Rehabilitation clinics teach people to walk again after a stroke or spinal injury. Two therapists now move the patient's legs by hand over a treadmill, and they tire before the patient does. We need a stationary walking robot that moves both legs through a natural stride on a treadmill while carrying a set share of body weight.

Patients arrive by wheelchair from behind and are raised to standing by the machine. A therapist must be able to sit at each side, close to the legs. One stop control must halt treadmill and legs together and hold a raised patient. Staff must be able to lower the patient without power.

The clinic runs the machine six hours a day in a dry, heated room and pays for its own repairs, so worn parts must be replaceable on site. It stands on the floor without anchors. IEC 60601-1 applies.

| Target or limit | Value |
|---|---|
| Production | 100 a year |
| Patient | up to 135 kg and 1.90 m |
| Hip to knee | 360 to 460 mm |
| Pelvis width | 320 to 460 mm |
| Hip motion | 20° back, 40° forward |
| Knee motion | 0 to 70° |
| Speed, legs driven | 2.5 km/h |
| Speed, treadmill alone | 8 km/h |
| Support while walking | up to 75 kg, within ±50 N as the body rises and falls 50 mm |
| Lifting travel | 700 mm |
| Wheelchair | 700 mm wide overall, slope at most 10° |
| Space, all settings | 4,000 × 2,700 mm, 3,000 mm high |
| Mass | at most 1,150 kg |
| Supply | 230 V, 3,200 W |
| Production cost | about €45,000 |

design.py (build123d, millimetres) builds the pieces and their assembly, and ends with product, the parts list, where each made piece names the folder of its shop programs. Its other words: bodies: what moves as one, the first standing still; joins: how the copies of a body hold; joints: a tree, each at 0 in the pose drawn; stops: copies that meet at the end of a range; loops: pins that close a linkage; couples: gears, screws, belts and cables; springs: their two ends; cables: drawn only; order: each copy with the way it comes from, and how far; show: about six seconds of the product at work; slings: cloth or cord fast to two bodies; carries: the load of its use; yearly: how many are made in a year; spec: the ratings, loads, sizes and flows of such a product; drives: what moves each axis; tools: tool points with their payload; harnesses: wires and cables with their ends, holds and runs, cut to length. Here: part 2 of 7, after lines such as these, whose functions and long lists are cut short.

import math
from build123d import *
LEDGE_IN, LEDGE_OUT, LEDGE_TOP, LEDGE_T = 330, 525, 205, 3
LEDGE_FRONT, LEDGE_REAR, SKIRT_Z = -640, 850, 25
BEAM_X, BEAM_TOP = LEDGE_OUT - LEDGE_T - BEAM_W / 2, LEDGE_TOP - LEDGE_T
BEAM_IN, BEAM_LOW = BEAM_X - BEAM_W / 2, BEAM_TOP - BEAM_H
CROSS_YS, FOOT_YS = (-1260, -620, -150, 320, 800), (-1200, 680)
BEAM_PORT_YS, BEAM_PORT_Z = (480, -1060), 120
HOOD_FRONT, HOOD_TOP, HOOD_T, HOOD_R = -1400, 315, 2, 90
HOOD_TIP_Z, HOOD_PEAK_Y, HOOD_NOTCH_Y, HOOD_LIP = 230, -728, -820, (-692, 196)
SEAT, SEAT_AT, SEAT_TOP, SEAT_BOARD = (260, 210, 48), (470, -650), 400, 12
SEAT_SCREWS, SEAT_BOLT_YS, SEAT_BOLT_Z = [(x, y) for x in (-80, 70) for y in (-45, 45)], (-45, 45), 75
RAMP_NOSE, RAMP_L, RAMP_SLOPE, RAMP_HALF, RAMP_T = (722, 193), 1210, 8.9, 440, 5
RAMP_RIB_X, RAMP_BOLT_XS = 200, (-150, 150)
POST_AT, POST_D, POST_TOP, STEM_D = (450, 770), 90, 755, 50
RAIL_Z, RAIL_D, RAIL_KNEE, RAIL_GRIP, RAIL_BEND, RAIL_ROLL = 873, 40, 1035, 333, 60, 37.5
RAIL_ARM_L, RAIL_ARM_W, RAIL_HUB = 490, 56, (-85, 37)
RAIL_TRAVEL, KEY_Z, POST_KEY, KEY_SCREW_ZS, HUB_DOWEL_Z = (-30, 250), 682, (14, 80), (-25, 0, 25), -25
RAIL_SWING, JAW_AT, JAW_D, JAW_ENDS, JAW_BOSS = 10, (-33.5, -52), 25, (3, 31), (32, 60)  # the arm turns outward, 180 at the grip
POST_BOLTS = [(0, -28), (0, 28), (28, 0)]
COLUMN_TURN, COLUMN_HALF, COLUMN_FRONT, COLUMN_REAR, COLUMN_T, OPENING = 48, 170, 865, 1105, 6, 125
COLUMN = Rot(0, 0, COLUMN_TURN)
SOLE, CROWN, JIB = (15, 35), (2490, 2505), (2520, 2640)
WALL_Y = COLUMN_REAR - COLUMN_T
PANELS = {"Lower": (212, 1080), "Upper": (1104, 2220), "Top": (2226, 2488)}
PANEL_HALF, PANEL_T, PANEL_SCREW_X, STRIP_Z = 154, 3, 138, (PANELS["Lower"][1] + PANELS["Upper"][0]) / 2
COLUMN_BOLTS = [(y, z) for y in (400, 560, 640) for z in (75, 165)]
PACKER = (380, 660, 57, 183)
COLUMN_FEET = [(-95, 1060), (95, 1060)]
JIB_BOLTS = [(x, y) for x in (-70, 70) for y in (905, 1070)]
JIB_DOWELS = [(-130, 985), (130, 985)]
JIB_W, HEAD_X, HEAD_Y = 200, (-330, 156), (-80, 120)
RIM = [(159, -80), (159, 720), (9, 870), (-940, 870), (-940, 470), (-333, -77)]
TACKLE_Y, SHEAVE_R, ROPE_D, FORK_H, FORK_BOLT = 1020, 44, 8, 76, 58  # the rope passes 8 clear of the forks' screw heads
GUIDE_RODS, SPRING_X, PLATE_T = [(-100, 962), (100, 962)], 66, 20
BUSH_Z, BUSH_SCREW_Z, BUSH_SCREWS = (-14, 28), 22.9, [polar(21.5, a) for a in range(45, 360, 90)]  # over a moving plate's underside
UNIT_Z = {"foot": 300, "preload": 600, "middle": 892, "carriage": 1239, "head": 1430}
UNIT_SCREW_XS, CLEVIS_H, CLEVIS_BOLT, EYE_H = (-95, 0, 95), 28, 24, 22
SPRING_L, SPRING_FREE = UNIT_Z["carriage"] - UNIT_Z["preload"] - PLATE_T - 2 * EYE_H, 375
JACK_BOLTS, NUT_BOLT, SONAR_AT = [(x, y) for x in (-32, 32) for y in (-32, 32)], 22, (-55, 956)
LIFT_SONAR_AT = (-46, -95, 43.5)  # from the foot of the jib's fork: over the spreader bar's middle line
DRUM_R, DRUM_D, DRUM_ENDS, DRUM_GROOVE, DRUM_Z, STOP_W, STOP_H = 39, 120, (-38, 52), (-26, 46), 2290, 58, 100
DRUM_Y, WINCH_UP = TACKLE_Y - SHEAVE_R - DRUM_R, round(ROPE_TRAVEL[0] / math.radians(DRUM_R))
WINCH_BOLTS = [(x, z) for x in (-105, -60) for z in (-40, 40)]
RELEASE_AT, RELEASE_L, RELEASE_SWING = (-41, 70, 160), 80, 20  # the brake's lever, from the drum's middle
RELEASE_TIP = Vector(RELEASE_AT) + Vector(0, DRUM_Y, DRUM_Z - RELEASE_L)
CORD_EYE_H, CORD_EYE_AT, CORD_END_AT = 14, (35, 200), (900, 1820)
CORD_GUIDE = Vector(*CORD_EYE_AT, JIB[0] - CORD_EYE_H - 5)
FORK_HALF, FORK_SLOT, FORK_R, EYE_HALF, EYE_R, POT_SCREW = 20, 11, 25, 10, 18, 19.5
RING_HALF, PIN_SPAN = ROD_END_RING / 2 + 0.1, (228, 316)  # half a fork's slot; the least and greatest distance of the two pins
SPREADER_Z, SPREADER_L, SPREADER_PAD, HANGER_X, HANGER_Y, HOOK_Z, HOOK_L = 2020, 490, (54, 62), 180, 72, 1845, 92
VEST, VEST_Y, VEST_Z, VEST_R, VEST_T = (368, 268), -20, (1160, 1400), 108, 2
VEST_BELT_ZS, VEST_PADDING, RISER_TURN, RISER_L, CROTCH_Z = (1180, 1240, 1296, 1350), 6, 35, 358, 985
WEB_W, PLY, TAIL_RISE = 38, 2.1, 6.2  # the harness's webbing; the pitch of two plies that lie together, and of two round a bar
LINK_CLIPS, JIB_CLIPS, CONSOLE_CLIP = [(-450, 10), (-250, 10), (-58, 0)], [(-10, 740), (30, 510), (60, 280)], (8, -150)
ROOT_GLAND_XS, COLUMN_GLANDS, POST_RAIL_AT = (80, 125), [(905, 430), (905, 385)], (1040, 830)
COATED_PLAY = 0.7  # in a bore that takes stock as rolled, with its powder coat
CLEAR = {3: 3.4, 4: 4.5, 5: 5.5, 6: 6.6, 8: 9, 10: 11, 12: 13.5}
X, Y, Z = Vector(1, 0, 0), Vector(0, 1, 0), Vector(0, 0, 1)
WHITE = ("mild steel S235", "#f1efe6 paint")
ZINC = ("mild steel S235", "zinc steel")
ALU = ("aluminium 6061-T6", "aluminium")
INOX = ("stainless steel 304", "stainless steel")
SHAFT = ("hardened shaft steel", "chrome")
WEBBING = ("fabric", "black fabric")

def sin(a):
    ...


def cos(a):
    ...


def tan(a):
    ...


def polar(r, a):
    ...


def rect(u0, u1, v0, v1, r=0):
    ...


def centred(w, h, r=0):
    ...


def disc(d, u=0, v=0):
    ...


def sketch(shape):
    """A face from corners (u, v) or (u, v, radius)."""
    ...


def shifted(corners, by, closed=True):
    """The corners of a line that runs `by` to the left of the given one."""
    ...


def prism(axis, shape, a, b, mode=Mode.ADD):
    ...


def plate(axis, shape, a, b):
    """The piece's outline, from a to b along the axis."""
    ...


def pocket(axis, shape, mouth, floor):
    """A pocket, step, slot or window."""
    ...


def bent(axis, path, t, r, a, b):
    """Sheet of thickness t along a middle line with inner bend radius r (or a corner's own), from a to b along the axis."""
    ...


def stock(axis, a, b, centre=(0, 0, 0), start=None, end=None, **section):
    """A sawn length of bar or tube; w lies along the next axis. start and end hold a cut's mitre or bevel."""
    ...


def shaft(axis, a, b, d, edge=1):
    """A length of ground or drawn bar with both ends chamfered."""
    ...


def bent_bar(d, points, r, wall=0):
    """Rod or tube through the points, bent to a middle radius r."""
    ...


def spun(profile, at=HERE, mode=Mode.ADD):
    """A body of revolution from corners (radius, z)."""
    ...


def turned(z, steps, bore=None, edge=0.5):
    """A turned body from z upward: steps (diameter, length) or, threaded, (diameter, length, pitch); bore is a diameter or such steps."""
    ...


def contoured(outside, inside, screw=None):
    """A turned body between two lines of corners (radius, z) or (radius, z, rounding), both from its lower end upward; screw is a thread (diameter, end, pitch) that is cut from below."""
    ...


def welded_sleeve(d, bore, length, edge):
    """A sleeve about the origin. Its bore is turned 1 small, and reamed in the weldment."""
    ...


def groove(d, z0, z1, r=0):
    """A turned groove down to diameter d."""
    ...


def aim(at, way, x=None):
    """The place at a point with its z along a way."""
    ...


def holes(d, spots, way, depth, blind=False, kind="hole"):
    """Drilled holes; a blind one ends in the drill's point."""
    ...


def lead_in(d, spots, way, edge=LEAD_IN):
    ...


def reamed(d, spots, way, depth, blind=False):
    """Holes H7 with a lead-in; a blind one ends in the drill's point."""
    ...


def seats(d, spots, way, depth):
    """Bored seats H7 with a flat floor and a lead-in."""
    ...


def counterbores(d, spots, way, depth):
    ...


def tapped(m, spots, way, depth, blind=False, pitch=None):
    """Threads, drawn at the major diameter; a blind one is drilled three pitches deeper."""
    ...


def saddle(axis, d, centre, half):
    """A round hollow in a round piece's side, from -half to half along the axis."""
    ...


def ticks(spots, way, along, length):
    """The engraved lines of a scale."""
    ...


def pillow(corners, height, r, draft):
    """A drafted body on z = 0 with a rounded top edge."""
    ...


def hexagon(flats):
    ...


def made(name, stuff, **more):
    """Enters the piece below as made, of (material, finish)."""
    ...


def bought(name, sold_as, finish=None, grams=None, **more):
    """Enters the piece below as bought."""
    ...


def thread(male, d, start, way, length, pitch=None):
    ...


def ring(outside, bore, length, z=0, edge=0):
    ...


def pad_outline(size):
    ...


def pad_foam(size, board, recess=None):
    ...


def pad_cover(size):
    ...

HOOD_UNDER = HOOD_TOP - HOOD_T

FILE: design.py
@made("Hood cheek", WHITE)
def make_hood_cheek():
    with BuildPart() as p:
        plate("x", [(LEDGE_FRONT - 1, HOOD_LIP[1] - 2), (LEDGE_FRONT - 1, HOOD_TIP_Z), (HOOD_PEAK_Y, HOOD_UNDER), (HOOD_NOTCH_Y - 10, HOOD_UNDER), (HOOD_NOTCH_Y - 10, HOOD_LIP[1] - 2)], -HOOD_T / 2, HOOD_T / 2)
    return p.part


@made("Hood wing", WHITE)
def make_hood_wing():
    half = (LEDGE_OUT - LEDGE_T - LEDGE_IN - HOOD_T) / 2
    with BuildPart() as p:
        bent("x", shifted([(LEDGE_FRONT - 1, LEDGE_TOP), (LEDGE_FRONT - 1, HOOD_TIP_Z, 3), (HOOD_PEAK_Y, HOOD_UNDER)], HOOD_T / 2, False), HOOD_T, 2, -half, half)
    return p.part


HOOD_SLOPE = Vector(0, HOOD_LIP[0] - HOOD_NOTCH_Y, HOOD_LIP[1] - HOOD_UNDER)


@made("Hood slope", WHITE)
def make_hood_slope():
    with BuildPart() as p:
        plate("z", rect(-LEDGE_IN, LEDGE_IN, 0, HOOD_SLOPE.length), 0, HOOD_T)
    return p.part


def ramp_outline(nose, margin):
    neck = (LEDGE_REAR + 6 - RAMP_NOSE[0]) / cos(RAMP_SLOPE)
    half = [(LEDGE_IN - 3 - margin, nose, 3), (LEDGE_IN - 3 - margin, neck + margin, 3), (RAMP_HALF - margin, neck + margin, 0), (RAMP_HALF - margin, RAMP_L, 0)]
    return half + [(-x, y, r) for x, y, r in half[::-1]]


def ramp_height(y):
    return RAMP_NOSE[1] - (y - RAMP_NOSE[0]) * tan(RAMP_SLOPE)


def ramp_ports(top, t):
    """The driver reaches the ramp's two screws from above; with them out, the ramp draws back from the belt's tracking screws."""
    holes(17, [(x, (CROSS_YS[-1] - RAMP_NOSE[0]) / cos(RAMP_SLOPE), top) for x in RAMP_BOLT_XS], -Z, t)


@made("Ramp plate", WHITE)
def make_ramp_plate():
    with BuildPart() as p:
        plate("z", ramp_outline(0, 0), -RAMP_T, 0)
        ramp_ports(0, RAMP_T)
    return p.part


@made("Ramp mat", ("rubber NR", "#3a3a3e rubber"))
def make_ramp_mat():
    with BuildPart() as p:
        plate("z", ramp_outline(12, 5), 0, 3)
        ramp_ports(3, 3)
    return p.part


@made("Ramp cheek", WHITE)
def make_ramp_cheek():
    front, rear = LEDGE_REAR + 6, RAMP_NOSE[0] + RAMP_L * cos(RAMP_SLOPE)
    with BuildPart() as p:
        plate("x", [(front, 0), (rear, 0), (rear, ramp_height(rear) + 14, 8), (front, ramp_height(front) + 14, 8)], -RAMP_T / 2, RAMP_T / 2)
    return p.part


@made("Ramp rib", WHITE)
def make_ramp_rib():
    front, rear, under = CROSS_YS[-1] + 40 + RAMP_T, 1800, RAMP_T / cos(RAMP_SLOPE)
    with BuildPart() as p:
        plate("x", [(front, 0), (rear, 0), (rear, ramp_height(rear) - under), (front, ramp_height(front) - under)], -RAMP_T / 2, RAMP_T / 2)
    return p.part


@made("Ramp head", WHITE)
def make_ramp_head():
    """Its flange lies on the last cross member."""
    z = BEAM_LOW + 40
    with BuildPart() as p:
        bent("x", [(-58, z + RAMP_T / 2), (RAMP_T / 2, z + RAMP_T / 2), (RAMP_T / 2, 160)], RAMP_T, 5, -RAMP_RIB_X - 40, RAMP_RIB_X + 40)
        holes(CLEAR[8], [(x, -40, z) for x in RAMP_BOLT_XS], Z, RAMP_T)
    return p.part


# ---------------------------------------------------------------- therapists' seats
SEAT_Z = SEAT_TOP - SEAT[2]
SEAT_LEG_X, SEAT_T, SEAT_KNOB = 116, 8, (-35, -42)


@made("Seat bracket", ("mild steel S235", "#f26a1b paint"))
def make_seat_bracket():
    wall = LEDGE_OUT - SEAT_AT[0]
    with BuildPart() as p:
        bent("y", [(-105, -4), (SEAT_LEG_X, -4), (SEAT_LEG_X, -170), (wall + 4, -230), (wall + 4, -305)], SEAT_T, 10, -95, 95)
        holes(CLEAR[10], [(wall, y, SEAT_BOLT_Z - SEAT_Z) for y in SEAT_BOLT_YS], X, SEAT_T)
        holes(CLEAR[5], [(x, y, 0) for x, y in SEAT_SCREWS], -Z, SEAT_T)
        tapped(8, [(SEAT_LEG_X + 4, s * SEAT_KNOB[0], SEAT_KNOB[1]) for s in (-1, 1)], -X, SEAT_T)
    return p.part


@bought("Ball knob", "ball knob 25 on a stem, M8 x 8", "black plastic", 22, threads=[thread(True, 8, (0, 0, 0), -Z, 8)])
def make_ball_knob():
    with BuildPart() as p:
        turned(-8, [(8, 8), (12, 14)], edge=0)
        with Locations((0, 0, 22)):
            Sphere(12.5)
    return p.part


@bought("Board screw", "TAPPING 4.8x19")
def make_board_screw():
    with BuildPart() as p:
        spun([(0, -19), (2.4, -16), (2.4, 0), (4.7, 0), (4.7, 3.5, 2), (0, 3.5)])
    return p.part


@made("Seat board", ("plywood", "plywood"))
def make_seat_board():
    with BuildPart() as p:
        plate("z", pad_outline(SEAT), 0, SEAT_BOARD)
        holes(3.4, [(x, y, 0) for x, y in SEAT_SCREWS], Z, SEAT_BOARD)
    return p.part


@made("Seat foam", ("foam", "grey foam"))
def make_seat_foam():
    return pad_foam(SEAT, SEAT_BOARD)


@made("Seat cover", ("leather", "#26282e leather"))
def make_seat_cover():
    return pad_cover(SEAT)


# ---------------------------------------------------------------- handrails
POST_FLOOR, STEM_LOW, STEM_TOP = LEDGE_TOP + 15, 370, RAIL_Z
RAIL_NOSE_L, RAIL_ARM_TOP, RAIL_PIN, RAIL_PIN_D, BUTTON_WELL, RAIL_WALL = 70, 30, 38, 10, 21, 8


@made("Post foot", INOX)
def make_post_foot():
    with BuildPart() as p:
        turned(-LEDGE_T, [(100, 39)], edge=1)
        seats(POST_D + 0.2, [(0, 0, 36)], -Z, 21)
        holes(CLEAR[10], [(x, y, -LEDGE_T) for x, y in POST_BOLTS], Z, 18)
        tapped(10, [(0, 0, -LEDGE_T)], Z, 18)
    return p.part


@made("Post tube", WHITE)
def make_post_tube():
    with BuildPart() as p:
        stock("z", POST_FLOOR, POST_TOP - 25, type="tube", d=POST_D, wall=4)
        holes(8.2, [(0, POST_D / 2, KEY_Z + z) for z in KEY_SCREW_ZS], -Y, 6)
    return p.part


def keyway(low, high, play=0):
    """The room that the post's key sweeps while its middle goes from low to high."""
    w, length = (size - play for size in POST_KEY)
    return rect(-w / 2, w / 2, low - length / 2, high + length / 2, w / 2)


@made("Post key", ("brass C360", "brass"))
def make_post_key():
    """300 N sideways on the grip press it against the stem's slot with 40 MPa."""
    with BuildPart() as p:
        plate("y", keyway(0, 0, 0.04), 17.4, 40.4)
        tapped(8, [(0, 40.4, z) for z in KEY_SCREW_ZS], -Y, 23)
    return p.part


@made("Post sleeve", ALU)
def make_post_sleeve():
    with BuildPart() as p:
        turned(-120, [(POST_D - 8.3, 95), (POST_D + 2, 25)], STEM_D + 0.15, 1)
        pocket("y", keyway(KEY_Z - POST_TOP, KEY_Z - POST_TOP), POST_D / 2 - 4, STEM_D / 2 - 3)
    return p.part


@made("Post stem", ("alloy steel 42CrMo4", "chrome"))
def make_post_stem():
    """Hollow piston rod, tempered as sold. Its blind keyway lies at the side, where it isn't bent: 1324 N on the grip's end give 150 MPa."""
    r = STEM_D / 2
    with BuildPart() as p:
        stock("z", STEM_LOW, STEM_TOP, type="tube", d=STEM_D, wall=10)  # ground to h8
        pocket("y", keyway(KEY_Z - RAIL_TRAVEL[1], KEY_Z - RAIL_TRAVEL[0]), r, 17.2)
        ticks([(0, -r, POST_TOP - lift) for lift in range(RAIL_TRAVEL[0], RAIL_TRAVEL[1] + 1, 10)], Y, X, 10)
        half, z = r * sin(math.degrees(math.asin(6 / r)) + RAIL_SWING / 2), RAIL_Z + HUB_DOWEL_Z
        for s in (-1, 1):  # the hub's two dowels run in these, and stop the arm's swing at their ends
            pocket("y", rect(-half, half, z - 6.1, z + 6.1, 6.1), s * r, s * 12)
    return p.part


RAIL_SPRING = "lockable gas spring 10/28, stroke 280, 200 N, locks 3 kN, release button on the tube's stud"


@bought("Rail spring rod", RAIL_SPRING, "chrome", 220, threads=[thread(True, 10, (0, 0, POST_FLOOR), -Z, 13)])
def make_rail_spring_rod():
    with BuildPart() as p:
        turned(POST_FLOOR - 13, [(10, 13), (15, 6), (10, 330)], edge=0)
    return p.part


@bought("Rail spring tube", RAIL_SPRING, "black paint", 620, threads=[thread(True, 8, (0, 0, STEM_TOP), Z, 25)])
def make_rail_spring_tube():
    with BuildPart() as p:
        turned(POST_FLOOR + 40, [(28, STEM_TOP - POST_FLOOR - 40), (8, 25), (5, 7)], edge=0)
        holes(10.1, [(0, 0, POST_FLOOR + 40)], Z, 330)
    return p.part


@made("Rail hub", WHITE)
def make_rail_hub():
    low, high = RAIL_HUB
    with BuildPart() as p:
        turned(low, [(66, RAIL_ARM_TOP + 1 - low), (70, high - RAIL_ARM_TOP - 1)], edge=1.5)
        seats(STEM_D + 0.1, [(0, 0, low)], Z, STEM_TOP - RAIL_Z - low)
        holes(CLEAR[8], [(0, 0, high)], -Z, high)
        counterbores(20, [(0, 0, high)], -Z, BUTTON_WELL)  # the release button lies 5 under the rim: a fingertip reaches it, a leaning hand doesn't
        pocket("x", disc(JAW_BOSS[0], *JAW_AT), 33, -30)
        reamed(11.97, [(33, 0, HUB_DOWEL_Z)], -X, 66)
    return p.part


@made("Jaw boss", WHITE)
def make_jaw_boss():
    d, length = JAW_BOSS
    with BuildPart() as p:
        welded_sleeve(d, JAW_D, length, 0.5)
        saddle("y", STEM_D + 0.4, (-JAW_AT[0], 0), d / 2)
    return p.part


def rail_jaw():
    """The lever draws two jaws together, and they wedge the stem against the back of the hub: 250 N m, and no play."""
    inner, outer = JAW_ENDS
    turned(inner, [(JAW_D - 0.1, outer - inner)])
    saddle("y", STEM_D + 0.1, (-JAW_AT[0], -0.12), JAW_D / 2)  # as wide as the hub's bore, and drawn up against the stem
    return [(0, 0, outer)], -Z, outer - inner


@made("Rail jaw", ("brass C360", "brass"))
def make_rail_jaw():
    with BuildPart() as p:
        holes(10.5, *rail_jaw())
    return p.part


@made("Tapped rail jaw", ("brass C360", "brass"))
def make_tapped_rail_jaw():
    with BuildPart() as p:
        tapped(10, *rail_jaw())
    return p.part


def rail_arm_floor(y):
    """The height of the arm's lower edge, which rises toward the nose."""
    return RAIL_HUB[0] + 5 - y * 54 / RAIL_ARM_L


@made("Rail arm", WHITE)
def make_rail_arm():
    x, top = RAIL_ARM_W / 2 - 1.5, RAIL_ARM_TOP - 1.5
    with BuildPart() as p:
        bent("y", [(-x, 0), (-x, top), (x, top), (x, 0)], 3, 4, -RAIL_ARM_L, -26)
        pocket("z", disc(66), 40, 20)
    return p.part


@made("Rail arm side", WHITE)
def make_rail_arm_side():
    with BuildPart() as p:
        plate("x", [(-21.6, 0), (-RAIL_ARM_L, 0), (-RAIL_ARM_L, rail_arm_floor(-RAIL_ARM_L)), (-21.6, rail_arm_floor(-21.6))], -1.5, 1.5)
        pocket("x", disc(JAW_BOSS[0] + 0.2, *JAW_AT), 1.5, -1.5)
    return p.part


@made("Rail arm floor", WHITE)
def make_rail_arm_floor():
    with BuildPart() as p:
        plate("z", rect(3 - RAIL_ARM_W / 2, RAIL_ARM_W / 2 - 3, RAIL_NOSE_L - RAIL_ARM_L, -34), 0, 3)
    return p.part


@made("Rail nose", WHITE)
def make_rail_nose():
    with BuildPart() as p:
        stock("y", 0, RAIL_NOSE_L, (0, 0, -3), type="rect", w=60, h=50, r=4)
        seats(RAIL_D + COATED_PLAY, [(0, 0, 0)], Y, 58)
        tapped(RAIL_THREAD[0], [(0, RAIL_PIN, -33)], Z, 15, pitch=RAIL_THREAD[1])
        holes(RAIL_PIN_D + 0.1, [(0, RAIL_PIN, 27)], -Z, 10)
    return p.part


RAIL_TIP = Vector(0, -RAIL_KNEE - RAIL_GRIP * cos(RAIL_BEND), RAIL_GRIP * sin(RAIL_BEND))


@made("Handrail", ("structural steel S355", "#141414 paint"))
def make_handrail():
    """A patient of 135 kg who leans on both grips' ends gives 86 MPa. Caught on one rail, he gives 132 from the bend and 172 from the end, against 355."""
    with BuildPart() as p:
        bent_bar(RAIL_D, [(0, 58 - RAIL_ARM_L, 0), (0, -RAIL_KNEE, 0), RAIL_TIP], 70, RAIL_WALL)
        for a in (RAIL_ROLL, -RAIL_ROLL, 180 + RAIL_ROLL, 180 - RAIL_ROLL):  # the knob's pin goes through two of these, and its shoulder clamps the tube
            way = Vector(sin(a), 0, cos(a))
            holes(RAIL_PIN_D + 0.1, [Y * (RAIL_PIN - RAIL_ARM_L) - way * (RAIL_D / 2)], way, RAIL_WALL + 2)
    return p.part


RAIL_KNURL, RAIL_THREAD = (32, 42, 54), (16, 1.5)  # diameter, from, to; diameter, pitch


@made("Rail knob", ("steel C45", "blackened steel"))
def make_rail_knob():
    """A dowel is pressed into it, and borne by the nose above and below the tube. The grip's roll of 233 N m shears that with 75 MPa and presses the tube's walls with 90."""
    tip, (d, low, high), (m, pitch) = RAIL_D / 2, RAIL_KNURL, RAIL_THREAD
    with BuildPart() as p:
        contoured([(m / 2 - 1, tip), (m / 2, tip + 1), (m / 2, low), (d / 2 - 1, low), (d / 2, low + 1), (d / 2, high - 1), (d / 2 - 1, high)], [(0, tip), (0, high)], (m, low - 5, pitch))
        reamed(RAIL_PIN_D - 0.02, [(0, 0, tip)], Z, 14, True)
    return p.part


@bought("Rail plug", "ribbed tube plug for 40 x 8 tube", "black plastic", 8, material="HDPE")
def make_rail_plug():
    r = RAIL_D / 2 - RAIL_WALL + 0.05
    with BuildPart() as p:
        spun([(0, -14), (r, -14), (r, 0), (RAIL_D / 2, 0), (RAIL_D / 2, 5, 3), (0, 5)])
    return p.part


# ---------------------------------------------------------------- column and jib
FLANGE_T, FLANGE_YS = 12, (263, 696.5)  # it reaches from the foot's wall to the column's side, and closes a box with them
GUSSET, GUSSET_T, GUSSET_YS = (90, 155), 8, (360, 520)


def along_ledge(x, gap=0):
    """In the column's frame: the point at x that lies `gap` outside the right ledge."""
    return x, (LEDGE_OUT + gap + x * cos(COLUMN_TURN)) / sin(COLUMN_TURN)


def panel_screws(name):
    low, high = PANELS[name]
    return [(s * PANEL_SCREW_X, z) for s in (-1, 1) for z in (low + 40, high - 40)]


@made("Column sole", WHITE)
def make_column_sole():
    with BuildPart() as p:
        plate("z", [along_ledge(-COLUMN_HALF, 1), along_ledge(COLUMN_HALF, 1), (COLUMN_HALF, COLUMN_REAR, 14), (-COLUMN_HALF, COLUMN_REAR, 14)], *SOLE)
        tapped(12, [(x, y, SOLE[1]) for x, y in COLUMN_FEET], -Z, 20)
        tapped(8, [(*TRANSFORMER_AT, SOLE[1])], -Z, 20)
        tapped(5, [(*EARTH_AT, SOLE[1])] + [(TERMINALS_AT[0], TERMINALS_AT[1] + y, SOLE[1]) for y in TERMINAL_SCREW_YS], -Z, 12, True)
    return p.part


def column_side(side):
    x, t = side * (COLUMN_HALF - COLUMN_T / 2), COLUMN_T / 2
    with BuildPart() as p:
        bent("z", [(side * OPENING, COLUMN_FRONT + t), (x, COLUMN_FRONT + t), (x, COLUMN_REAR - t), (side * OPENING, COLUMN_REAR - t)], COLUMN_T, 8, SOLE[1], CROWN[0])
        tapped(5, [(x, COLUMN_FRONT, z) for name in PANELS for x, z in panel_screws(name) if x * side > 0], Y, COLUMN_T)
        tapped(5, [(side * PANEL_SCREW_X, COLUMN_FRONT, STRIP_Z)], Y, COLUMN_T)
        if side > 0:
            tapped(16, [(COLUMN_HALF, y, z) for y, z in COLUMN_GLANDS], -X, COLUMN_T, pitch=1.5)
            tapped(6, [(COLUMN_HALF, *CORD_END_AT)], -X, COLUMN_T)
    return p.part


@made("Column door side", WHITE)
def make_column_door_side():
    return column_side(1)


@made("Column console side", WHITE)
def make_column_console_side():
    return column_side(-1)


UNIT_SCREWS = [(x, COLUMN_REAR, UNIT_Z[level] + PLATE_T / 2) for level in ("foot", "middle", "head") for x in UNIT_SCREW_XS]
WINCH_SCREWS = [(x, COLUMN_REAR, DRUM_Z + z) for x, z in WINCH_BOLTS]
TRANSFORMER_AT, INLET_AT, SOCKET_AT, CONSOLE_PORT = (0, 940), (40, 170), (-85, 130), (-85, 1000)
EARTH_AT, TERMINALS_AT, TERMINAL_SCREW_YS, INLET_SCREW_XS = (0, 1068), (-115, 760), (-52, 52), (-23, 23)
TRANSFORMER, INLET = (100, 130), (34, 55)  # radius and height; the inlet's body
VENT, VENT_XS, VENT_ZS = (8, 60), range(-96, 97, 16), (250, 2420)  # air comes in over the transformer and leaves over the rack and the winch


@made("Column wall", WHITE)
def make_column_wall():
    with BuildPart() as p:
        plate("y", rect(-OPENING, OPENING, SOLE[1], CROWN[0]), WALL_Y, COLUMN_REAR)
        holes(CLEAR[8], UNIT_SCREWS + WINCH_SCREWS, -Y, COLUMN_T)
        pocket("y", [(INLET_AT[0] + x, INLET_AT[1] + z, r) for x, z, r in shifted(centred(*INLET, 2), -0.25)], COLUMN_REAR, WALL_Y)  # IEC 60320 C20 module
        for x in VENT_XS:
            for z in VENT_ZS:
                pocket("y", [(x + u, z + v, r) for u, v, r in centred(*VENT, 3)], COLUMN_REAR, WALL_Y)
        tapped(3, [(INLET_AT[0] + x, COLUMN_REAR, INLET_AT[1]) for x in INLET_SCREW_XS], -Y, COLUMN_T)
        tapped(16, [(SOCKET_AT[0], COLUMN_REAR, SOCKET_AT[1])], -Y, COLUMN_T, pitch=1.5)
        tapped(12, [(CONSOLE_PORT[0], COLUMN_REAR, CONSOLE_PORT[1])], -Y, COLUMN_T, pitch=1.5)
    return p.part


@made("Column crown", WHITE)
def make_column_crown():
    with BuildPart() as p:
        plate("z", rect(-COLUMN_HALF, COLUMN_HALF, COLUMN_FRONT, COLUMN_REAR, 14), *CROWN)
        holes(CLEAR[12], [(x, y, CROWN[0]) for x, y in JIB_BOLTS], Z, 15)
        reamed(9.98, [(x, y, CROWN[1]) for x, y in JIB_DOWELS], -Z, 15)
        tapped(8, [(0, TACKLE_Y + s * FORK_BOLT, CROWN[0]) for s in (-1, 1)], Z, 15)
    return p.part


@made("Column tie", WHITE)
def make_column_tie():
    with BuildPart() as p:
        stock("x", -OPENING, OPENING, type="rect", w=COLUMN_T, h=50)
    return p.part


@made("Column flange", WHITE)
def make_column_flange():
    with BuildPart() as p:
        plate("x", rect(*FLANGE_YS, SOLE[1], BEAM_TOP), -FLANGE_T, 0)
        holes(CLEAR[10], [(0, y, z) for y, z in COLUMN_BOLTS], -X, FLANGE_T)
        holes(30, [(0, BEAM_PORT_YS[0], BEAM_PORT_Z)], -X, FLANGE_T)
        tapped(5, [(-FLANGE_T / 2, y, BEAM_TOP) for y in FOOT_SCREW_YS], -Z, 10, True)
    return p.part


@made("Column gusset", WHITE)
def make_column_gusset():
    w, h = GUSSET
    with BuildPart() as p:
        plate("y", [(0, 10), (0, h), (-15, h), (-w, 15), (-w, 0), (-10, 0)], -GUSSET_T / 2, GUSSET_T / 2)  # the cut corner clears the flange's weld
    return p.part


@made("Column packer", ZINC)
def make_column_packer():
    with BuildPart() as p:
        plate("x", rect(*PACKER, 3), 0, LEDGE_T)
        holes(CLEAR[10], [(0, y, z) for y, z in COLUMN_BOLTS], X, LEDGE_T)
        holes(30, [(0, BEAM_PORT_YS[0], BEAM_PORT_Z)], X, LEDGE_T)
    return p.part


FOOT_SCREW_YS = (330, 600)


@made("Foot wall", WHITE)
def make_foot_wall():
    with BuildPart() as p:
        plate("x", rect(along_ledge(COLUMN_T - COLUMN_HALF, 1)[1], COLUMN_FRONT + 2.5, SOLE[1], BEAM_TOP), 0, COLUMN_T)
    return p.part


@made("Foot lid", WHITE)
def make_foot_lid():
    with BuildPart() as p:
        plate("z", [along_ledge(-COLUMN_HALF, 1), along_ledge(COLUMN_HALF, 1), (COLUMN_HALF, COLUMN_FRONT - 0.5), (-COLUMN_HALF, COLUMN_FRONT - 0.5)], BEAM_TOP, LEDGE_TOP)
        holes(CLEAR[5], [(COLUMN.inverse() * Pos(-LEDGE_OUT - FLANGE_T / 2, y, LEDGE_TOP)).position for y in FOOT_SCREW_YS], -Z, LEDGE_T)
    return p.part


def column_panel(name):
    with BuildPart() as p:
        plate("y", rect(-PANEL_HALF, PANEL_HALF, *PANELS[name], 3), -PANEL_T, 0)
        holes(7, [(x, 0, z) for x, z in panel_screws(name)], -Y, PANEL_T)
        if name == "Top":
            pocket("y", rect(-35, 15, CROWN[0] - 45, CROWN[1], 8), 0, -PANEL_T)  # the rope and the jib's cables leave here
            cord = RELEASE_TIP + (CORD_GUIDE - RELEASE_TIP) * ((COLUMN_FRONT - RELEASE_TIP.Y) / (CORD_GUIDE.Y - RELEASE_TIP.Y))
            holes(16, [(cord.X, 0, cord.Z)], -Y, PANEL_T)
    return p.part


@made("Lower panel", ("ABS V0", "#d0d3d7 plastic"))
def make_lower_panel():
    return column_panel("Lower")


@made("Upper panel", ("ABS V0", "#d0d3d7 plastic"))
def make_upper_panel():
    return column_panel("Upper")


@made("Top panel", ("ABS V0", "#bcbfc3 plastic"))
def make_top_panel():
    return column_panel("Top")


@made("Panel strip", WHITE)
def make_panel_strip():
    with BuildPart() as p:
        plate("y", centred(2 * PANEL_HALF, 22, 3), -PANEL_T, 0)
        holes(CLEAR[5], [(s * PANEL_SCREW_X, 0, 0) for s in (-1, 1)], -Y, PANEL_T)
    return p.part


@made("Jib plate", WHITE)
def make_jib_plate():
    with BuildPart() as p:
        plate("z", rect(-COLUMN_HALF, COLUMN_HALF, COLUMN_FRONT, COLUMN_REAR, 14), CROWN[1], JIB[0])
        tapped(12, [(x, y, CROWN[1]) for x, y in JIB_BOLTS], Z, 15)
        reamed(10.1, [(x, y, CROWN[1]) for x, y in JIB_DOWELS], Z, 15)
    return p.part


@made("Jib beam", WHITE)
def make_jib_beam():
    with BuildPart() as p:
        stock("y", HEAD_Y[1] / cos(COLUMN_TURN), JIB_TAIL, (0, 0, sum(JIB) / 2), start={"bevel": -COLUMN_TURN}, type="box", w=JIB[1] - JIB[0], h=JIB_W, wall=8, r=14)
        tapped(4, [(x, y, JIB[0]) for x, y in JIB_CLIPS], Z, 8)
        tapped(6, [(*CORD_EYE_AT, JIB[0])], Z, 8)
    return p.part


JIB_TAIL = 1160


@made("Jib head", WHITE)
def make_jib_head():
    with BuildPart() as p:
        stock("x", *HEAD_X, (0, sum(HEAD_Y) / 2, sum(JIB) / 2), type="box", w=JIB_W, h=JIB[1] - JIB[0], wall=8, r=14)
        tapped(8, [(COLUMN * Pos(0, SHEAVE_R + s * FORK_BOLT, JIB[0])).position for s in (-1, 1)], Z, 8)
    return p.part


@made("Jib cap", WHITE)
def make_jib_cap():
    with BuildPart() as p:
        plate("z", centred(JIB_W, JIB[1] - JIB[0], 14), 0, 3)
    return p.part


@made("Jib rim", WHITE)
def make_jib_rim():
    with BuildPart() as p:
        bent("z", [(RIM[0][0] + 3, RIM[0][1]), (RIM[1][0] + 3, RIM[1][1]), RIM[2], (RIM[3][0] + 3, RIM[3][1])], 6, 8, JIB[1] - 55, JIB[1] - 5)
    return p.part


@made("Jib stay", WHITE)
def make_jib_stay():
    with BuildPart() as p:
        bent("z", [(RIM[3][0], RIM[3][1] + 3), RIM[4], (RIM[5][0] - 3, RIM[5][1] - 6), (RIM[5][0] + 70, RIM[5][1] - 6)], 6, 8, JIB[1] - 55, JIB[1] - 5)
    return p.part


@made("Jib gusset", WHITE)
def make_jib_gusset():
    a, b = ((COLUMN * Pos(s * JIB_W / 2, JIB_TAIL + 3)).position for s in (-1, 1))
    x, y = RIM[3][0] + 3, RIM[3][1] - 3
    with BuildPart() as p:
        plate("z", [(a.X, a.Y), (b.X, b.Y), (b.X, y), (x, y), (x, a.Y)], JIB[1] - 26, JIB[1] - 20)
    return p.part


# ---------------------------------------------------------------- body weight support
def unit_plate(fixed):
    """The blank of the spring unit's plates: a fixed one is screwed to the column's wall, a moving one takes two ball bushes."""
    plate("z", rect(-122, 122, 938, WALL_Y if fixed else WALL_Y - 13, 8), 0, PLATE_T)
    if fixed:
        reamed(20, [(x, y, PLATE_T) for x, y in GUIDE_RODS], -Z, PLATE_T)
        tapped(8, [(x, WALL_Y, PLATE_T / 2) for x in UNIT_SCREW_XS], -Y, 17, True)
        tapped(6, [(x, 938, PLATE_T / 2) for x, y in GUIDE_RODS], Y, 16)
    else:
        seats(32, [(x, y, PLATE_T) for x, y in GUIDE_RODS], -Z, PLATE_T)  # H7 for an LMK20UU, which slips in
        tapped(5, [(x + u, y + v, PLATE_T) for x, y in GUIDE_RODS for u, v in BUSH_SCREWS], -Z, PLATE_T)
        tapped(10, [(s * SPRING_X, TACKLE_Y, PLATE_T) for s in (-1, 1)], -Z, PLATE_T)

@made("Unit foot", ALU)
def make_unit_foot():
    with BuildPart() as p:
        unit_plate(True)
        holes(24, [(0, TACKLE_Y, PLATE_T)], -Z, PLATE_T)
        holes(CLEAR[8], [(x, TACKLE_Y + y, PLATE_T) for x, y in JACK_BOLTS], -Z, PLATE_T)
        tapped(18, [(*SONAR_AT, PLATE_T)], -Z, PLATE_T, pitch=1)
    return p.part


@made("Unit middle", ALU)
def make_unit_middle():
    with BuildPart() as p:
        unit_plate(True)
        for s in (-1, 1):
            pocket("z", disc(78, s * SPRING_X, TACKLE_Y), PLATE_T, 0)
        tapped(8, [(0, TACKLE_Y + s * CLEVIS_BOLT, PLATE_T) for s in (-1, 1)], -Z, PLATE_T)
        tapped(18, [(*SONAR_AT, PLATE_T)], -Z, PLATE_T, pitch=1)
    return p.part


@made("Unit head", ALU)
def make_unit_head():
    with BuildPart() as p:
        unit_plate(True)
        holes(24, [(0, TACKLE_Y - SHEAVE_R, PLATE_T)], -Z, PLATE_T)
        holes(16, [(0, TACKLE_Y + SHEAVE_R, PLATE_T)], -Z, PLATE_T)
    return p.part


@made("Preload plate", ALU)
def make_preload_plate():
    with BuildPart() as p:
        unit_plate(False)
        seats(30, [(0, TACKLE_Y, PLATE_T)], -Z, PLATE_T)
        tapped(6, [(0, TACKLE_Y + s * NUT_BOLT, PLATE_T) for s in (-1, 1)], -Z, PLATE_T)
    return p.part


@made("Carriage plate", ALU)
def make_carriage_plate():
    with BuildPart() as p:
        unit_plate(False)
        tapped(8, [(0, TACKLE_Y + s * y, PLATE_T) for s in (-1, 1) for y in (CLEVIS_BOLT, FORK_BOLT)], -Z, PLATE_T)
    return p.part


@made("Carriage stop", WHITE)
def make_carriage_stop():
    """In the rope's plane: the upper pair bears a hanging patient's 2750 N, the lower pair the springs."""
    with BuildPart() as p:
        plate("y", centred(STOP_W, STOP_H), -5, 5)
    return p.part


@made("Guide rod", SHAFT)
def make_guide_rod():
    with BuildPart() as p:
        shaft("z", UNIT_Z["foot"], UNIT_Z["head"] + PLATE_T, 20, 0.5)
    return p.part


@bought("Ball bush", "linear ball bush with square flange LMK20UU, 20 x 32 x 42", "bright steel", 180)
def make_ball_bush():
    low, high = BUSH_Z
    with BuildPart() as p:
        turned(low, [(31.99, high - low)])
        prism("z", centred(42, 42, 6), PLATE_T, high)
        holes(20.06, [(0, 0, low)], Z, high - low)
        holes(CLEAR[5], [(x, y, high) for x, y in BUSH_SCREWS], -Z, high - PLATE_T)
        counterbores(9, [(x, y, high) for x, y in BUSH_SCREWS], -Z, high - BUSH_SCREW_Z)
    return p.part


@bought("Eye bolt", "eye bolt DIN 580 M10", "zinc steel", 110, threads=[thread(True, 10, (0, 0, 0), -Z, 17)])
def make_eye_bolt():
    with BuildPart() as p:
        turned(-17, [(10, 17), (25, 7)])
        with Locations(aim((0, 0, EYE_H + 1), X)):
            Torus(17.5, 5)
    return p.part


@made("Unloading spring", ("spring steel", "blackened steel"))
def make_unloading_spring():
    return ring(68, 55, SPRING_L)


JACK = "worm gear motor 48 V 100 W 150 rpm with self-locking lead screw Tr20 x 4 and flanged nut"


@bought("Preload motor", JACK, "dark grey paint", 2900, threads=[thread(False, 8, (x, y, 0), -Z, 14) for x, y in JACK_BOLTS])
def make_preload_motor():
    with BuildPart() as p:
        prism("z", centred(84, 84, 8), -70, 0)
        prism("x", disc(60, -50, -36), -40, 118)
        spun([(0, -50), (16.1, -50), (16.1, -20), (10.05, -20), (10.05, 0), (0, 0)], mode=Mode.SUBTRACT)
        holes(8, [(x, y, 0) for x, y in JACK_BOLTS], -Z, 14)
    return p.part


@bought("Preload spindle", JACK, "bright steel", 1300)
def make_preload_spindle():
    with BuildPart() as p:
        turned(-49.9, [(32, 29.8), (20, 570)], edge=0)
    return p.part


@bought("Preload nut", JACK, "bronze", 220)
def make_preload_nut():
    with BuildPart() as p:
        turned(-28, [(30, 28), (56, 8)], 20.1)
        holes(CLEAR[6], [(0, s * NUT_BOLT, 0) for s in (-1, 1)], Z, 8)
    return p.part


@made("Clevis", ALU)
def make_clevis():
    with BuildPart() as p:
        plate("x", [(-34, 0), (34, 0), (34, 10), (12, 10, 4.5), (12, CLEVIS_H + 12, 12), (-12, CLEVIS_H + 12, 12), (-12, 10, 4.5), (-34, 10)], -EYE_HALF, EYE_HALF)
        pocket("z", rect(-RING_HALF, RING_HALF, -22, 22, RING_HALF), CLEVIS_H + 12, CLEVIS_H - 14)
        reamed(7.98, [(EYE_HALF, 0, CLEVIS_H)], -X, 2 * EYE_HALF)
        holes(CLEAR[8], [(0, s * CLEVIS_BOLT, 10) for s in (-1, 1)], -Z, 10)
    return p.part


@made("Sheave fork", ALU)
def make_sheave_fork():
    with BuildPart() as p:
        plate("x", [(-68, 0), (68, 0), (68, 10), (45, 10, 5.5), (45, FORK_H + 22, 20), (-45, FORK_H + 22, 20), (-45, 10, 5.5), (-68, 10)], -22, 22)
        pocket("z", rect(-10, 10, -66, 66, 9), FORK_H + 22, 10)
        reamed(20, [(22, 0, FORK_H)], -X, 44)
        holes(CLEAR[8], [(0, s * FORK_BOLT, 0) for s in (-1, 1)], Z, 10)
        tapped(5, [(16.5, 0, FORK_H + 22)], -Z, 14)
        tapped(5, [(-22, y, 24) for y in (-12, 12)], X, 12)
    return p.part


@made("Sheave", ALU)
def make_sheave():
    with BuildPart() as p:
        turned(-9, [(2 * SHEAVE_R + 10, 18)], [(41, 2), (46.98, 16)])  # N7 for a 6204
        groove(2 * SHEAVE_R - ROPE_D, -4.5, 4.5, 4.5)  # for 8 mm rope
    return p.part


@made("Sheave spacer", ("stainless steel 303", "stainless steel"))
def make_sheave_spacer():
    return ring(26, 20.1, 2.95, edge=0.2)


@made("Sheave axle", SHAFT)
def make_sheave_axle():
    with BuildPart() as p:
        shaft("x", -22, 22, 20)
    return p.part


@bought("Load pin", "strain-gauge load pin 20 x 44, 5 kN, bridge output", "stainless steel", 160)
def make_load_pin():
    with BuildPart() as p:
        prism("x", disc(20), -22, 22)
        prism("x", disc(28), -42, -22)
    return p.part


@made("Switch bracket", ZINC)
def make_switch_bracket():
    with BuildPart() as p:
        bent("y", [(-23.5, 14), (-23.5, 42), (-62, 42)], 3, 3, LIFT_SONAR_AT[1] - 16, 20)
        holes(CLEAR[5], [(-25, y, 24) for y in (-12, 12)], X, 3)
        tapped(18, [LIFT_SONAR_AT], -Z, 3, pitch=1)
    return p.part


@bought("Distance sensor", "ultrasonic distance sensor M18 x 1, 3 to 5 V, 30 to 800 mm, analogue output", "brass", 45, threads=[thread(True, 18, (0, 0, -30), Z, 36, 1)])
def make_distance_sensor():
    with BuildPart() as p:
        prism("z", disc(18), -30, 10)
        prism("z", hexagon(24), 0, 4)
    return p.part


# Emergency lowering: the cord lifts the spring brake, and the patient's weight turns the gears back against the centrifugal brake, at 80 mm/s
WINCH = "bevel gear hoist motor 48 V 250 W, 15 rpm, 80 N m, keyed shaft 25, limit switches, spring brake 160 N m with a 24 V 10 W coil on its own leads and hand release, centrifugal brake 20 rpm"


@bought("Winch motor", WINCH, "dark grey paint", 9500, threads=[thread(False, 8, (x, WALL_Y - DRUM_Y, z), -Y, 18) for x, z in WINCH_BOLTS])
def make_winch_motor():
    with BuildPart() as p:
        prism("x", [(-58, -58, 30), (WALL_Y - DRUM_Y, -58), (WALL_Y - DRUM_Y, 58), (-58, 58, 30)], -120, -45)
        prism("z", disc(74, -82, 70), 58, 175)
        x, y, z = RELEASE_AT
        prism("x", rect(y - 24, y + 16, z - 36, z + 12, 4), -60, x - 2.1)
        for a, side in ((0, 9), (-RELEASE_SWING, -9)):  # the lever's stops
            prism("x", disc(6, y + side * cos(a) + 28 * sin(a), z + side * sin(a) - 28 * cos(a)), -50, x + 2)
        spun([(0, -14.1), (7.1, -14.1), (7.1, -8.9), (4.05, -8.9), (4.05, 0), (0, 0)], aim(RELEASE_AT, X), Mode.SUBTRACT)
        spun([(0, -100), (30.1, -100), (30.1, -65), (12.55, -65), (12.55, -45), (0, -45)], aim((0, 0, 0), X), Mode.SUBTRACT)
        holes(8, [(x, WALL_Y - DRUM_Y, z) for x, z in WINCH_BOLTS], -Y, 18)
    return p.part


@bought("Winch shaft", WINCH, "bright steel", 1200, threads=[thread(False, 8, (DRUM_ENDS[1], 0, 0), -X, 22)])
def make_winch_shaft():
    shoulder, end = DRUM_ENDS
    with BuildPart() as p:
        spun([(0, -99.9), (30, -99.9), (30, -65.1), (12.5, -65.1), (12.5, -44), (16, -44), (16, shoulder), (12.5, shoulder), (12.5, end - 0.5), (0, end - 0.5)], aim((0, 0, 0), X))
        prism("z", rect(-30, 40, -4, 4, 4), 8, 15.5)
        holes(8, [(end, 0, 0)], -X, 22)
    return p.part


@bought("Release lever", WINCH, "#c8281e paint", 40)
def make_release_lever():
    with BuildPart() as p:
        prism("x", rect(-6, 6, -RELEASE_L - 6, 6, 6), -2, 2)
        spun([(0, -14), (7, -14), (7, -9), (4, -9), (4, 0), (0, 0)], aim((0, 0, 0), X))
        holes(6, [(2, 0, -RELEASE_L)], -X, 4)
    return p.part


@bought("Cord eye", "stainless eye bolt M6 x 10", "stainless steel", 16, threads=[thread(True, 6, (0, 0, 0), -Z, 10)])
def make_cord_eye():
    with BuildPart() as p:
        turned(-10, [(6, 10), (14, 4)])
        with Locations(aim((0, 0, CORD_EYE_H), X)):
            Torus(10.5, 2.5)
    return p.part


DRUM_KEYWAY = (8, 15.8)  # DIN 6885 for a 25 shaft


@made("Drum", ALU)
def make_drum():
    """With the patient at the top, 6.7 turns lie in one layer on 65 of the groove's 72, and the flanges stand two rope diameters over them."""
    low, high = DRUM_ENDS
    with BuildPart() as p:
        turned(low, [(DRUM_D, high - low)], 25)
        groove(2 * DRUM_R - ROPE_D, *DRUM_GROOVE)
        prism("z", rect(0, DRUM_KEYWAY[1], -DRUM_KEYWAY[0] / 2, DRUM_KEYWAY[0] / 2), low, high, Mode.SUBTRACT)
        holes(9, [(0, DRUM_R + 2, high)], -Z, high - DRUM_GROOVE[1])  # the rope's end is knotted behind this hole; three dead turns leave it under 100 N
        lead_in(9, [(0, DRUM_R + 2, high)], -Z)
    return p.part


@made("Drum washer", ZINC)
def make_drum_washer():
    with BuildPart() as p:
        plate("z", disc(42), 0, 4)
        holes(CLEAR[8], [(0, 0, 0)], Z, 4)
    return p.part


# ---------------------------------------------------------------- spreader bar and harness
HANGER_TOP = SPREADER_Z - SPREADER_PAD[1] / 2
HANGER_SCREW_XS, HANGER_CLAMP_T = (-31, 31), 6  # the screws stand beside the webbing
ROPE_PIN_D, ROPE_EYE_TOP, ROPE_SLOT, ROPE_PORT = 16, 90, (36, 24), 25
HANGER_SCREWS = [s * HANGER_X + x for s in (-1, 1) for x in HANGER_SCREW_XS]


@made("Spreader bar", ZINC)
def make_spreader_bar():
    with BuildPart() as p:
        stock("x", -SPREADER_L / 2, SPREADER_L / 2, type="box", w=40, h=50, wall=5, r=7)
        holes(CLEAR[8], [(x, 0, -25) for x in HANGER_SCREWS], Z, 5)
        pocket("z", centred(*ROPE_SLOT, 6), 25, 20)  # the rope's eye comes in here
        holes(ROPE_PIN_D + 0.5, [(0, 20, 0)], -Y, 40)
        holes(ROPE_PORT, [(0, 0, -25)], Z, 5)  # the eye is seen here
    return p.part


@made("Rope pin", ("stainless steel 303", "stainless steel"))
def make_rope_pin():
    """It lies across the spreader bar in the rope's eye. The full load bends it with 32 MPa."""
    with BuildPart() as p:
        shaft("x", -20, 20, ROPE_PIN_D)
        tapped(8, [(-20, 0, 0)], X, 40)
    return p.part


def rope_eye():
    """The rope's end goes round the pin and back up beside itself, where it is sewn. The polyester rope breaks at 18 kN, and at 80 % of that in the seam: 10.4 times the load."""
    r, lap = (ROPE_PIN_D + ROPE_D) / 2 + 0.2, ROPE_D + 0.2
    turn = [(polar(r, a), polar(1, a + 90)) for a in range(180, 361, 45)]
    line = [((0, 46), (0, -1)), *turn, ((lap, 46), (0, 1)), ((lap, ROPE_EYE_TOP), (0, 1))]
    return [["spreader", Vector(x, 0, SPREADER_Z + z), Vector(u, 0, w)] for (x, z), (u, w) in line]


@made("Spreader pad", ("rubber EPDM", "#1b1e28 rubber"))
def make_spreader_pad():
    with BuildPart() as p:
        plate("x", centred(*SPREADER_PAD, 12), -SPREADER_L / 2, SPREADER_L / 2)
        pocket("x", centred(40, 50, 7), SPREADER_L / 2, -SPREADER_L / 2)
        holes(17, [(x, 0, -31) for x in HANGER_SCREWS], Z, 6)
        pocket("z", centred(ROPE_SLOT[0] + 4, ROPE_SLOT[1] + 4, 8), 31, 25)
        for s in (-1, 1):
            holes(26, [(0, s * 27, 0)], Y * -s, 7)  # the washers of the rope's pin lie in these
        holes(ROPE_PORT, [(0, 0, -31)], Z, 6)
    return p.part


@made("Spreader cap", ("PA12", "#1b1e28 plastic"))
def make_spreader_cap():
    with BuildPart() as p:
        add(pillow(centred(*SPREADER_PAD, 12), 8, 6, 0))
        prism("z", centred(29.8, 39.8, 3), -12, 0)
        prism("z", centred(24, 34, 2), -12, 4, Mode.SUBTRACT)
    return p.part


@made("Hanger spacer", ALU)
def make_hanger_spacer():
    return ring(16, 8.5, 8, -2, 0.3)


@made("Hanger clamp", ("mild steel S235", "black paint"))
def make_hanger_clamp():
    with BuildPart() as p:
        plate("z", centred(82, 20, 4), -HANGER_CLAMP_T, 0)
        holes(CLEAR[8], [(x, 0, 0) for x in HANGER_SCREW_XS], -Z, HANGER_CLAMP_T)
    return p.part


@made("Hanger nut plate", ZINC)
def make_hanger_nut_plate():
    with BuildPart() as p:
        plate("z", centred(82, 24, 4), 0, 10)  # it lies in the spreader bar, and can't turn there
        tapped(8, [(x, 0, 10) for x in HANGER_SCREW_XS], -Z, 10)
    return p.part


def narrowed(axis, wide, narrow, z_wide, z_narrow, z_end):
    """Tapers an end of webbing by a hot cut, which seals its threads."""
    for s in (-1, 1):
        pocket(axis, [(s * wide / 2, z_wide), (s * narrow / 2, z_narrow), (s * narrow / 2, z_end), (s * wide, z_end), (s * wide, z_wide)], 100, -100)


def sewn_eye(u, z, width, way, lap):
    """The corners of webbing that comes along u, turns back at z round a bar, and is sewn onto itself."""
    back = u + math.copysign(PLY, width)
    return [(u, z), (u + width, z), (u + width, z - way * 12), (back, z - way * 24), (back, z - way * (24 + lap))]


def turned_back(line, side, room=10):
    """The corners that take webbing from a line's end round a bar, to the left (side 1) or right, and down onto itself."""
    end = Vector(*line[-1][:2])
    way = (end - Vector(*line[-2][:2])).normalized()
    return [tuple(end + Z.cross(way) * (side * rise) - way * back)[:2] for rise, back in ((TAIL_RISE, 0), (TAIL_RISE, room), (PLY, room + 10))]


def wrapped(centre, r, start, turn, tail):
    """The corner and the end of webbing that lies on a round of radius r, from the angle `start` on through `turn`, and leaves it as a tail."""
    corner = Vector(centre) + Vector(polar((r + 1) / cos(turn / 2), start + turn / 2))
    end = corner + Vector(polar((r + 1) * tan(turn / 2) + tail, start + turn + 90))
    return [(corner.X, corner.Y, r), (end.X, end.Y)]


def box_stitch(axis, a, b, width):
    """It joins the ply from a to b with the ply on its left."""
    prism(axis, [a, b, *shifted([a, b], PLY, False)[::-1]], 3 - width / 2, width / 2 - 3)


EYE_W, RISER_Y, SLIDER_Z, BUCKLE_Y = 10.2, -11, -192, -7.9


HANGER_LOW = HOOK_Z - HANGER_TOP - 5
HANGER_LINE = [(15, -1), (HANGER_Y, HANGER_LOW + 63), (HANGER_Y, HANGER_LOW + 28)]


@made("Hanger strap", WEBBING)
def make_hanger_strap():
    with BuildPart() as p:
        bent("x", [(-y, z) for y, z in HANGER_LINE[::-1]] + HANGER_LINE, 2, 4.05, -22.5, 22.5)
        narrowed("y", 45, 16, HANGER_LOW + 50, HANGER_LOW + 30, HANGER_LOW)
    return p.part


@made("Hanger loop", WEBBING)
def make_hanger_loop():
    top, knee = (Vector(y - HANGER_Y, z - HANGER_LOW) for y, z in HANGER_LINE[:2])
    end = knee + (top - knee).normalized() * 50
    legs = [[(s * EYE_W / 2, 0), (s * EYE_W / 2, 12), (s * 2, 24), *((y, z, 4.05 + 2 * s) for y, z, _ in shifted([(0, 24), (0, knee.Y), (end.X, end.Y)], -2 * s, False)[1:])] for s in (-1, 1)]
    with BuildPart() as p:
        bent("x", legs[0][::-1] + legs[1], 2, 4.05, -8, 8)
    return p.part


@made("Hanger tie", WEBBING)
def make_hanger_tie():
    y = HANGER_Y - 4
    with BuildPart() as p:
        bent("x", [(-y, -13), (-y, 0), (y, 0), (y, -13)], 2, 3, -11, 11)
    return p.part


@bought("Carabiner", "screw-gate steel carabiner 100 x 52, 22 kN", "chrome", 120, material="stainless steel 304")
def make_carabiner():
    with BuildPart() as p:
        path = (Plane.XZ * sketch(rect(-22, 22, -HOOK_L, 0, 12))).outer_wire()
        sweep(Plane(path @ 0, z_dir=path % 0) * disc(8), path)
        prism("z", disc(12, 22, 0), -62, -36)
    return p.part


@made("Riser", WEBBING)
def make_riser():
    with BuildPart() as p:
        bent("x", [*sewn_eye(RISER_Y, SLIDER_Z + 13, 6.2, -1, 25)[::-1], (RISER_Y, -38)], 2, 2, -22.5, 22.5)
        prism("y", rect(-20, 20, SLIDER_Z + 39, SLIDER_Z + 60), RISER_Y, RISER_Y + 2.1)  # the box stitch that shuts the eye
        narrowed("y", 45, 13, -80, -40, 0)
    return p.part


@made("Riser loop", WEBBING)
def make_riser_loop():
    with BuildPart() as p:
        bent("x", [(RISER_Y - 2, -124), (RISER_Y - 2, -30), (-14, -12), (-14, 5.5), (14, 5.5), (14, -12), (RISER_Y + 2, -34), (RISER_Y + 2, -124)], 2, 2, -6.5, 6.5)
    return p.part


@made("Adjusting strap", WEBBING)
def make_adjusting_strap():
    with BuildPart() as p:
        bent("x", [*sewn_eye(RISER_Y, SLIDER_Z - 13, 6.2, 1, 35)[::-1], *sewn_eye(RISER_Y, 33 - RISER_L, 6.2, -1, 32)], 2, 2, -22.5, 22.5)
    return p.part


def buckle_frame():
    path = (Plane.XZ * sketch(centred(54, 32, 4))).outer_wire()
    sweep(Plane(path @ 0, z_dir=path % 0) * disc(4), path)


@bought("Riser buckle", "steel frame buckle for 45 webbing, 10 kN", "chrome", 18, material="stainless steel 304")
def make_riser_buckle():
    with BuildPart() as p:
        buckle_frame()
    return p.part


@bought("Riser slider", "steel sliding-bar buckle for 45 webbing, 10 kN", "black paint", 28, material="steel C45")
def make_riser_slider():
    with BuildPart() as p:
        buckle_frame()
        prism("x", centred(7, 16, 2), -31, 31)
    return p.part


# The lifting webbing runs down the vest's four corners, which it pulls flat. It carries from each riser's steel buckle to the crotch, and the cloth only holds it in place.
CORNER_AT = Vector(VEST) / 2 + Vector(sin(RISER_TURN) - 1, cos(RISER_TURN) - 1) * (VEST_R + VEST_T / 2)


def vest_corner(s, t):
    """On the left (s = 1) or right, behind (t = 1) or before: the middle of the ply that lies on the vest. Its y points outward."""
    return Pos(s * CORNER_AT.X, VEST_Y + t * CORNER_AT.Y) * Rot(0, 0, 90 - 90 * t - s * t * RISER_TURN) * Pos(0, VEST_T / 2 + 1)


def riser_place(s, t):
    """A riser hangs from its carabiner so that its buckle's lower bar lies in the eye over the vest's corner."""
    corner, eye, reach = Plane(vest_corner(s, t)), Vector(s * HANGER_X, t * HANGER_Y, HOOK_Z - HOOK_L), Vector(0, -BUCKLE_Y, RISER_L - 4)
    bar = corner.origin + corner.y_dir * (TAIL_RISE / 2) + Z * eye.Z
    bar -= Z * math.sqrt(reach.length ** 2 - (eye - bar).length ** 2)
    return aim(bar, eye - bar, (eye - bar).cross(corner.y_dir)) * Rot(reach.get_angle(Z), 0, 0) * Pos(reach)


def riser_eye(t, end):
    """The corners of the eye round a riser buckle, from the end of its outer ply to the top of its inner one."""
    top = 3.1 + max((riser_place(1, t) * Pos(x, BUCKLE_Y, 4 - RISER_L)).position.Z for x in (-WEB_W / 2, WEB_W / 2))
    return [(PLY, end), *turned_back([(0, end), (0, top)], -1, 16)[::-1], (0, top)]


def round_the_waist(grow, t, gap, over=0):
    """The middle line of a layer of thickness t, `grow` outside the vest's own, and `over` more at the corners."""
    x, y, flat = VEST[0] / 2 + grow, VEST[1] / 2 + grow, CORNER_AT.dot(Vector(sin(RISER_TURN), cos(RISER_TURN))) + grow + over
    near, far = (20, 60) if over else (r + grow + (VEST_T - t) / 2 for r in (34, 63))
    quarter = [((flat - y * cos(RISER_TURN)) / sin(RISER_TURN), -y, near), (x, (x * sin(RISER_TURN) - flat) / cos(RISER_TURN), far)]
    half = quarter + [(u, -v, r) for u, v, r in quarter[::-1]]
    return [(gap[1], -y), *half, *((-u, v, r) for u, v, r in half[::-1]), (gap[0], -y)]


VEST_GAP = (-25, 28)


@made("Vest", WEBBING)
def make_vest():
    with BuildPart() as p:
        bent("z", round_the_waist(0, VEST_T, VEST_GAP), VEST_T, 0, *VEST_Z)
    return p.part


@made("Vest padding", ("foam", "black foam"))
def make_vest_padding():
    with BuildPart() as p:
        bent("z", round_the_waist(-(VEST_T + VEST_PADDING) / 2, VEST_PADDING, VEST_GAP), VEST_PADDING, 0, VEST_Z[0] + 4, VEST_Z[1] - 4)
    return p.part


# A side release buckle lies along its x, with a bar at each end. The fixed webbing goes round the first and is box-stitched on itself for 40 or more;
# the other goes round the adjuster's bar and leaves a tail to pull on.
BUCKLE_BAR, VEST_BUCKLE_X, LEG_BUCKLE_Z, LEG_BUCKLE_OUT = 25, -42, 1165, 4 * PLY
STITCH_ZS = (1315, 1380), (1230, 1295)


def release_buckle(width, bar, flange=0):
    """Webbing goes round a bar at each end, or one end is a flange that is sewn on."""
    half, slot = bar + 5, width / 2 + 0.5
    with BuildPart() as p:
        prism("y", centred(2 * half, width + 8, 3), -12, 0)
        prism("x", rect(-8.5, -3, 5 - width / 2, width / 2 - 5), -half, half, Mode.SUBTRACT)
        for s in (-1, 1):
            prism("y", disc(bar - 3, -2, s * (width + bar - 6) / 2), -12, 0, Mode.SUBTRACT)
        if flange:
            prism("y", rect(-half - flange, 5 - half, -width / 2, width / 2, 4), -2, 0)
        for s in (1,) if flange else (-1, 1):
            prism("z", [(s * x, y) for x, y in ((bar - 7, 0), (half, 0), (half, -8.5), (bar + 1, -8.5), (bar + 1, -12), (bar - 7, -12))], -slot, slot, Mode.SUBTRACT)
            prism("z", disc(TAIL_RISE - 2, s * bar, -1 - TAIL_RISE / 2), -slot, slot)
    return p.part


@bought("Vest buckle", "heavy side release buckle with adjuster for 38 webbing, 2 kN, shut", "black plastic", 16, material="acetal (POM)")
def make_vest_buckle():
    return release_buckle(WEB_W, BUCKLE_BAR)


@made("Vest strap", WEBBING, flexible=True)
def make_vest_strap():
    """In front: from the riser's buckle down under three belts to the leg buckle, which lies over the fourth."""
    out, turn, step, butt = LEG_BUCKLE_OUT, LEG_BUCKLE_Z + BUCKLE_BAR - TAIL_RISE / 2, VEST_BELT_ZS[1] - WEB_W / 2 - 2, 1305
    with BuildPart() as p:
        bent("x", [*riser_eye(-1, butt + 1), (0, step - 1), (out, step - 17), (out, turn), (out + TAIL_RISE, turn), (out + TAIL_RISE, step - 19), (PLY, step), (PLY, butt - 1)], 2, 2, -WEB_W / 2, WEB_W / 2)
        for low, high in STITCH_ZS:
            box_stitch("x", (0, high), (0, low), WEB_W)
    return p.part


# Under the crotch a leg strap is folded over on the slant, which turns it toward the front corner.
CROTCH = [(0, CROTCH_Z + 115, 100), (-45, CROTCH_Z, 60)]
FOLD_R, FOLD_L = 3, 8.67  # the fold's middle radius, and the webbing that it takes up
FOLD_RUN = FOLD_L / tan(RISER_TURN)
FOLD_Y = (FOLD_RUN / 2 - CORNER_AT.Y) / cos(RISER_TURN) - VEST_T / 2 - 1


def leg_strap_lines():
    """The corners from the rear riser's buckle down to the fold, and from there up through the leg buckle."""
    out, turn, under = LEG_BUCKLE_OUT, LEG_BUCKLE_Z - BUCKLE_BAR + TAIL_RISE / 2, CROTCH_Z - 2 * FOLD_R
    return ([*riser_eye(1, VEST_Z[0]), *CROTCH, (FOLD_Y, CROTCH_Z)],
            [(FOLD_Y, under), (FOLD_Y + 34, under), (FOLD_Y + 48, CROTCH_Z), *((y + out, z, r) for y, z, r in CROTCH[::-1]), (out, turn), (out + TAIL_RISE, turn), (out + TAIL_RISE, turn - 90)])


def leg_strap(s):
    (rear, front), halves = leg_strap_lines(), []
    fold, beyond = (vest_corner(s, 1) * Pos(0, FOLD_Y, CROTCH_Z)).position, FOLD_Y - WEB_W
    for t, line in ((1, [*rear[:-1], (beyond, rear[-1][1])]), (-1, [(beyond, front[0][1]), *front[1:]])):
        with BuildPart() as half:
            bent("x", line, 2, 2, -WEB_W / 2, WEB_W / 2)
            for low, high in STITCH_ZS * (t > 0):
                box_stitch("x", (0, high), (0, low), WEB_W)
        halves.append((vest_corner(s, t) * half.part).split(Plane(fold, z_dir=X * s)))
    path = Edge.make_helix(2 * FOLD_RUN, FOLD_RUN, FOLD_R, lefthand=s < 0).moved(aim(fold - Z * FOLD_R, -Y, Z))
    with BuildPart() as p:
        sweep(Pos(fold) * (Plane.YZ * sketch(centred(WEB_W / sin(RISER_TURN), 2))), path, is_frenet=True)
        add(halves)
    return p.part


@made("Right leg strap", WEBBING)
def make_right_leg_strap():
    return leg_strap(-1)


@made("Left leg strap", WEBBING)
def make_left_leg_strap():
    return leg_strap(1)
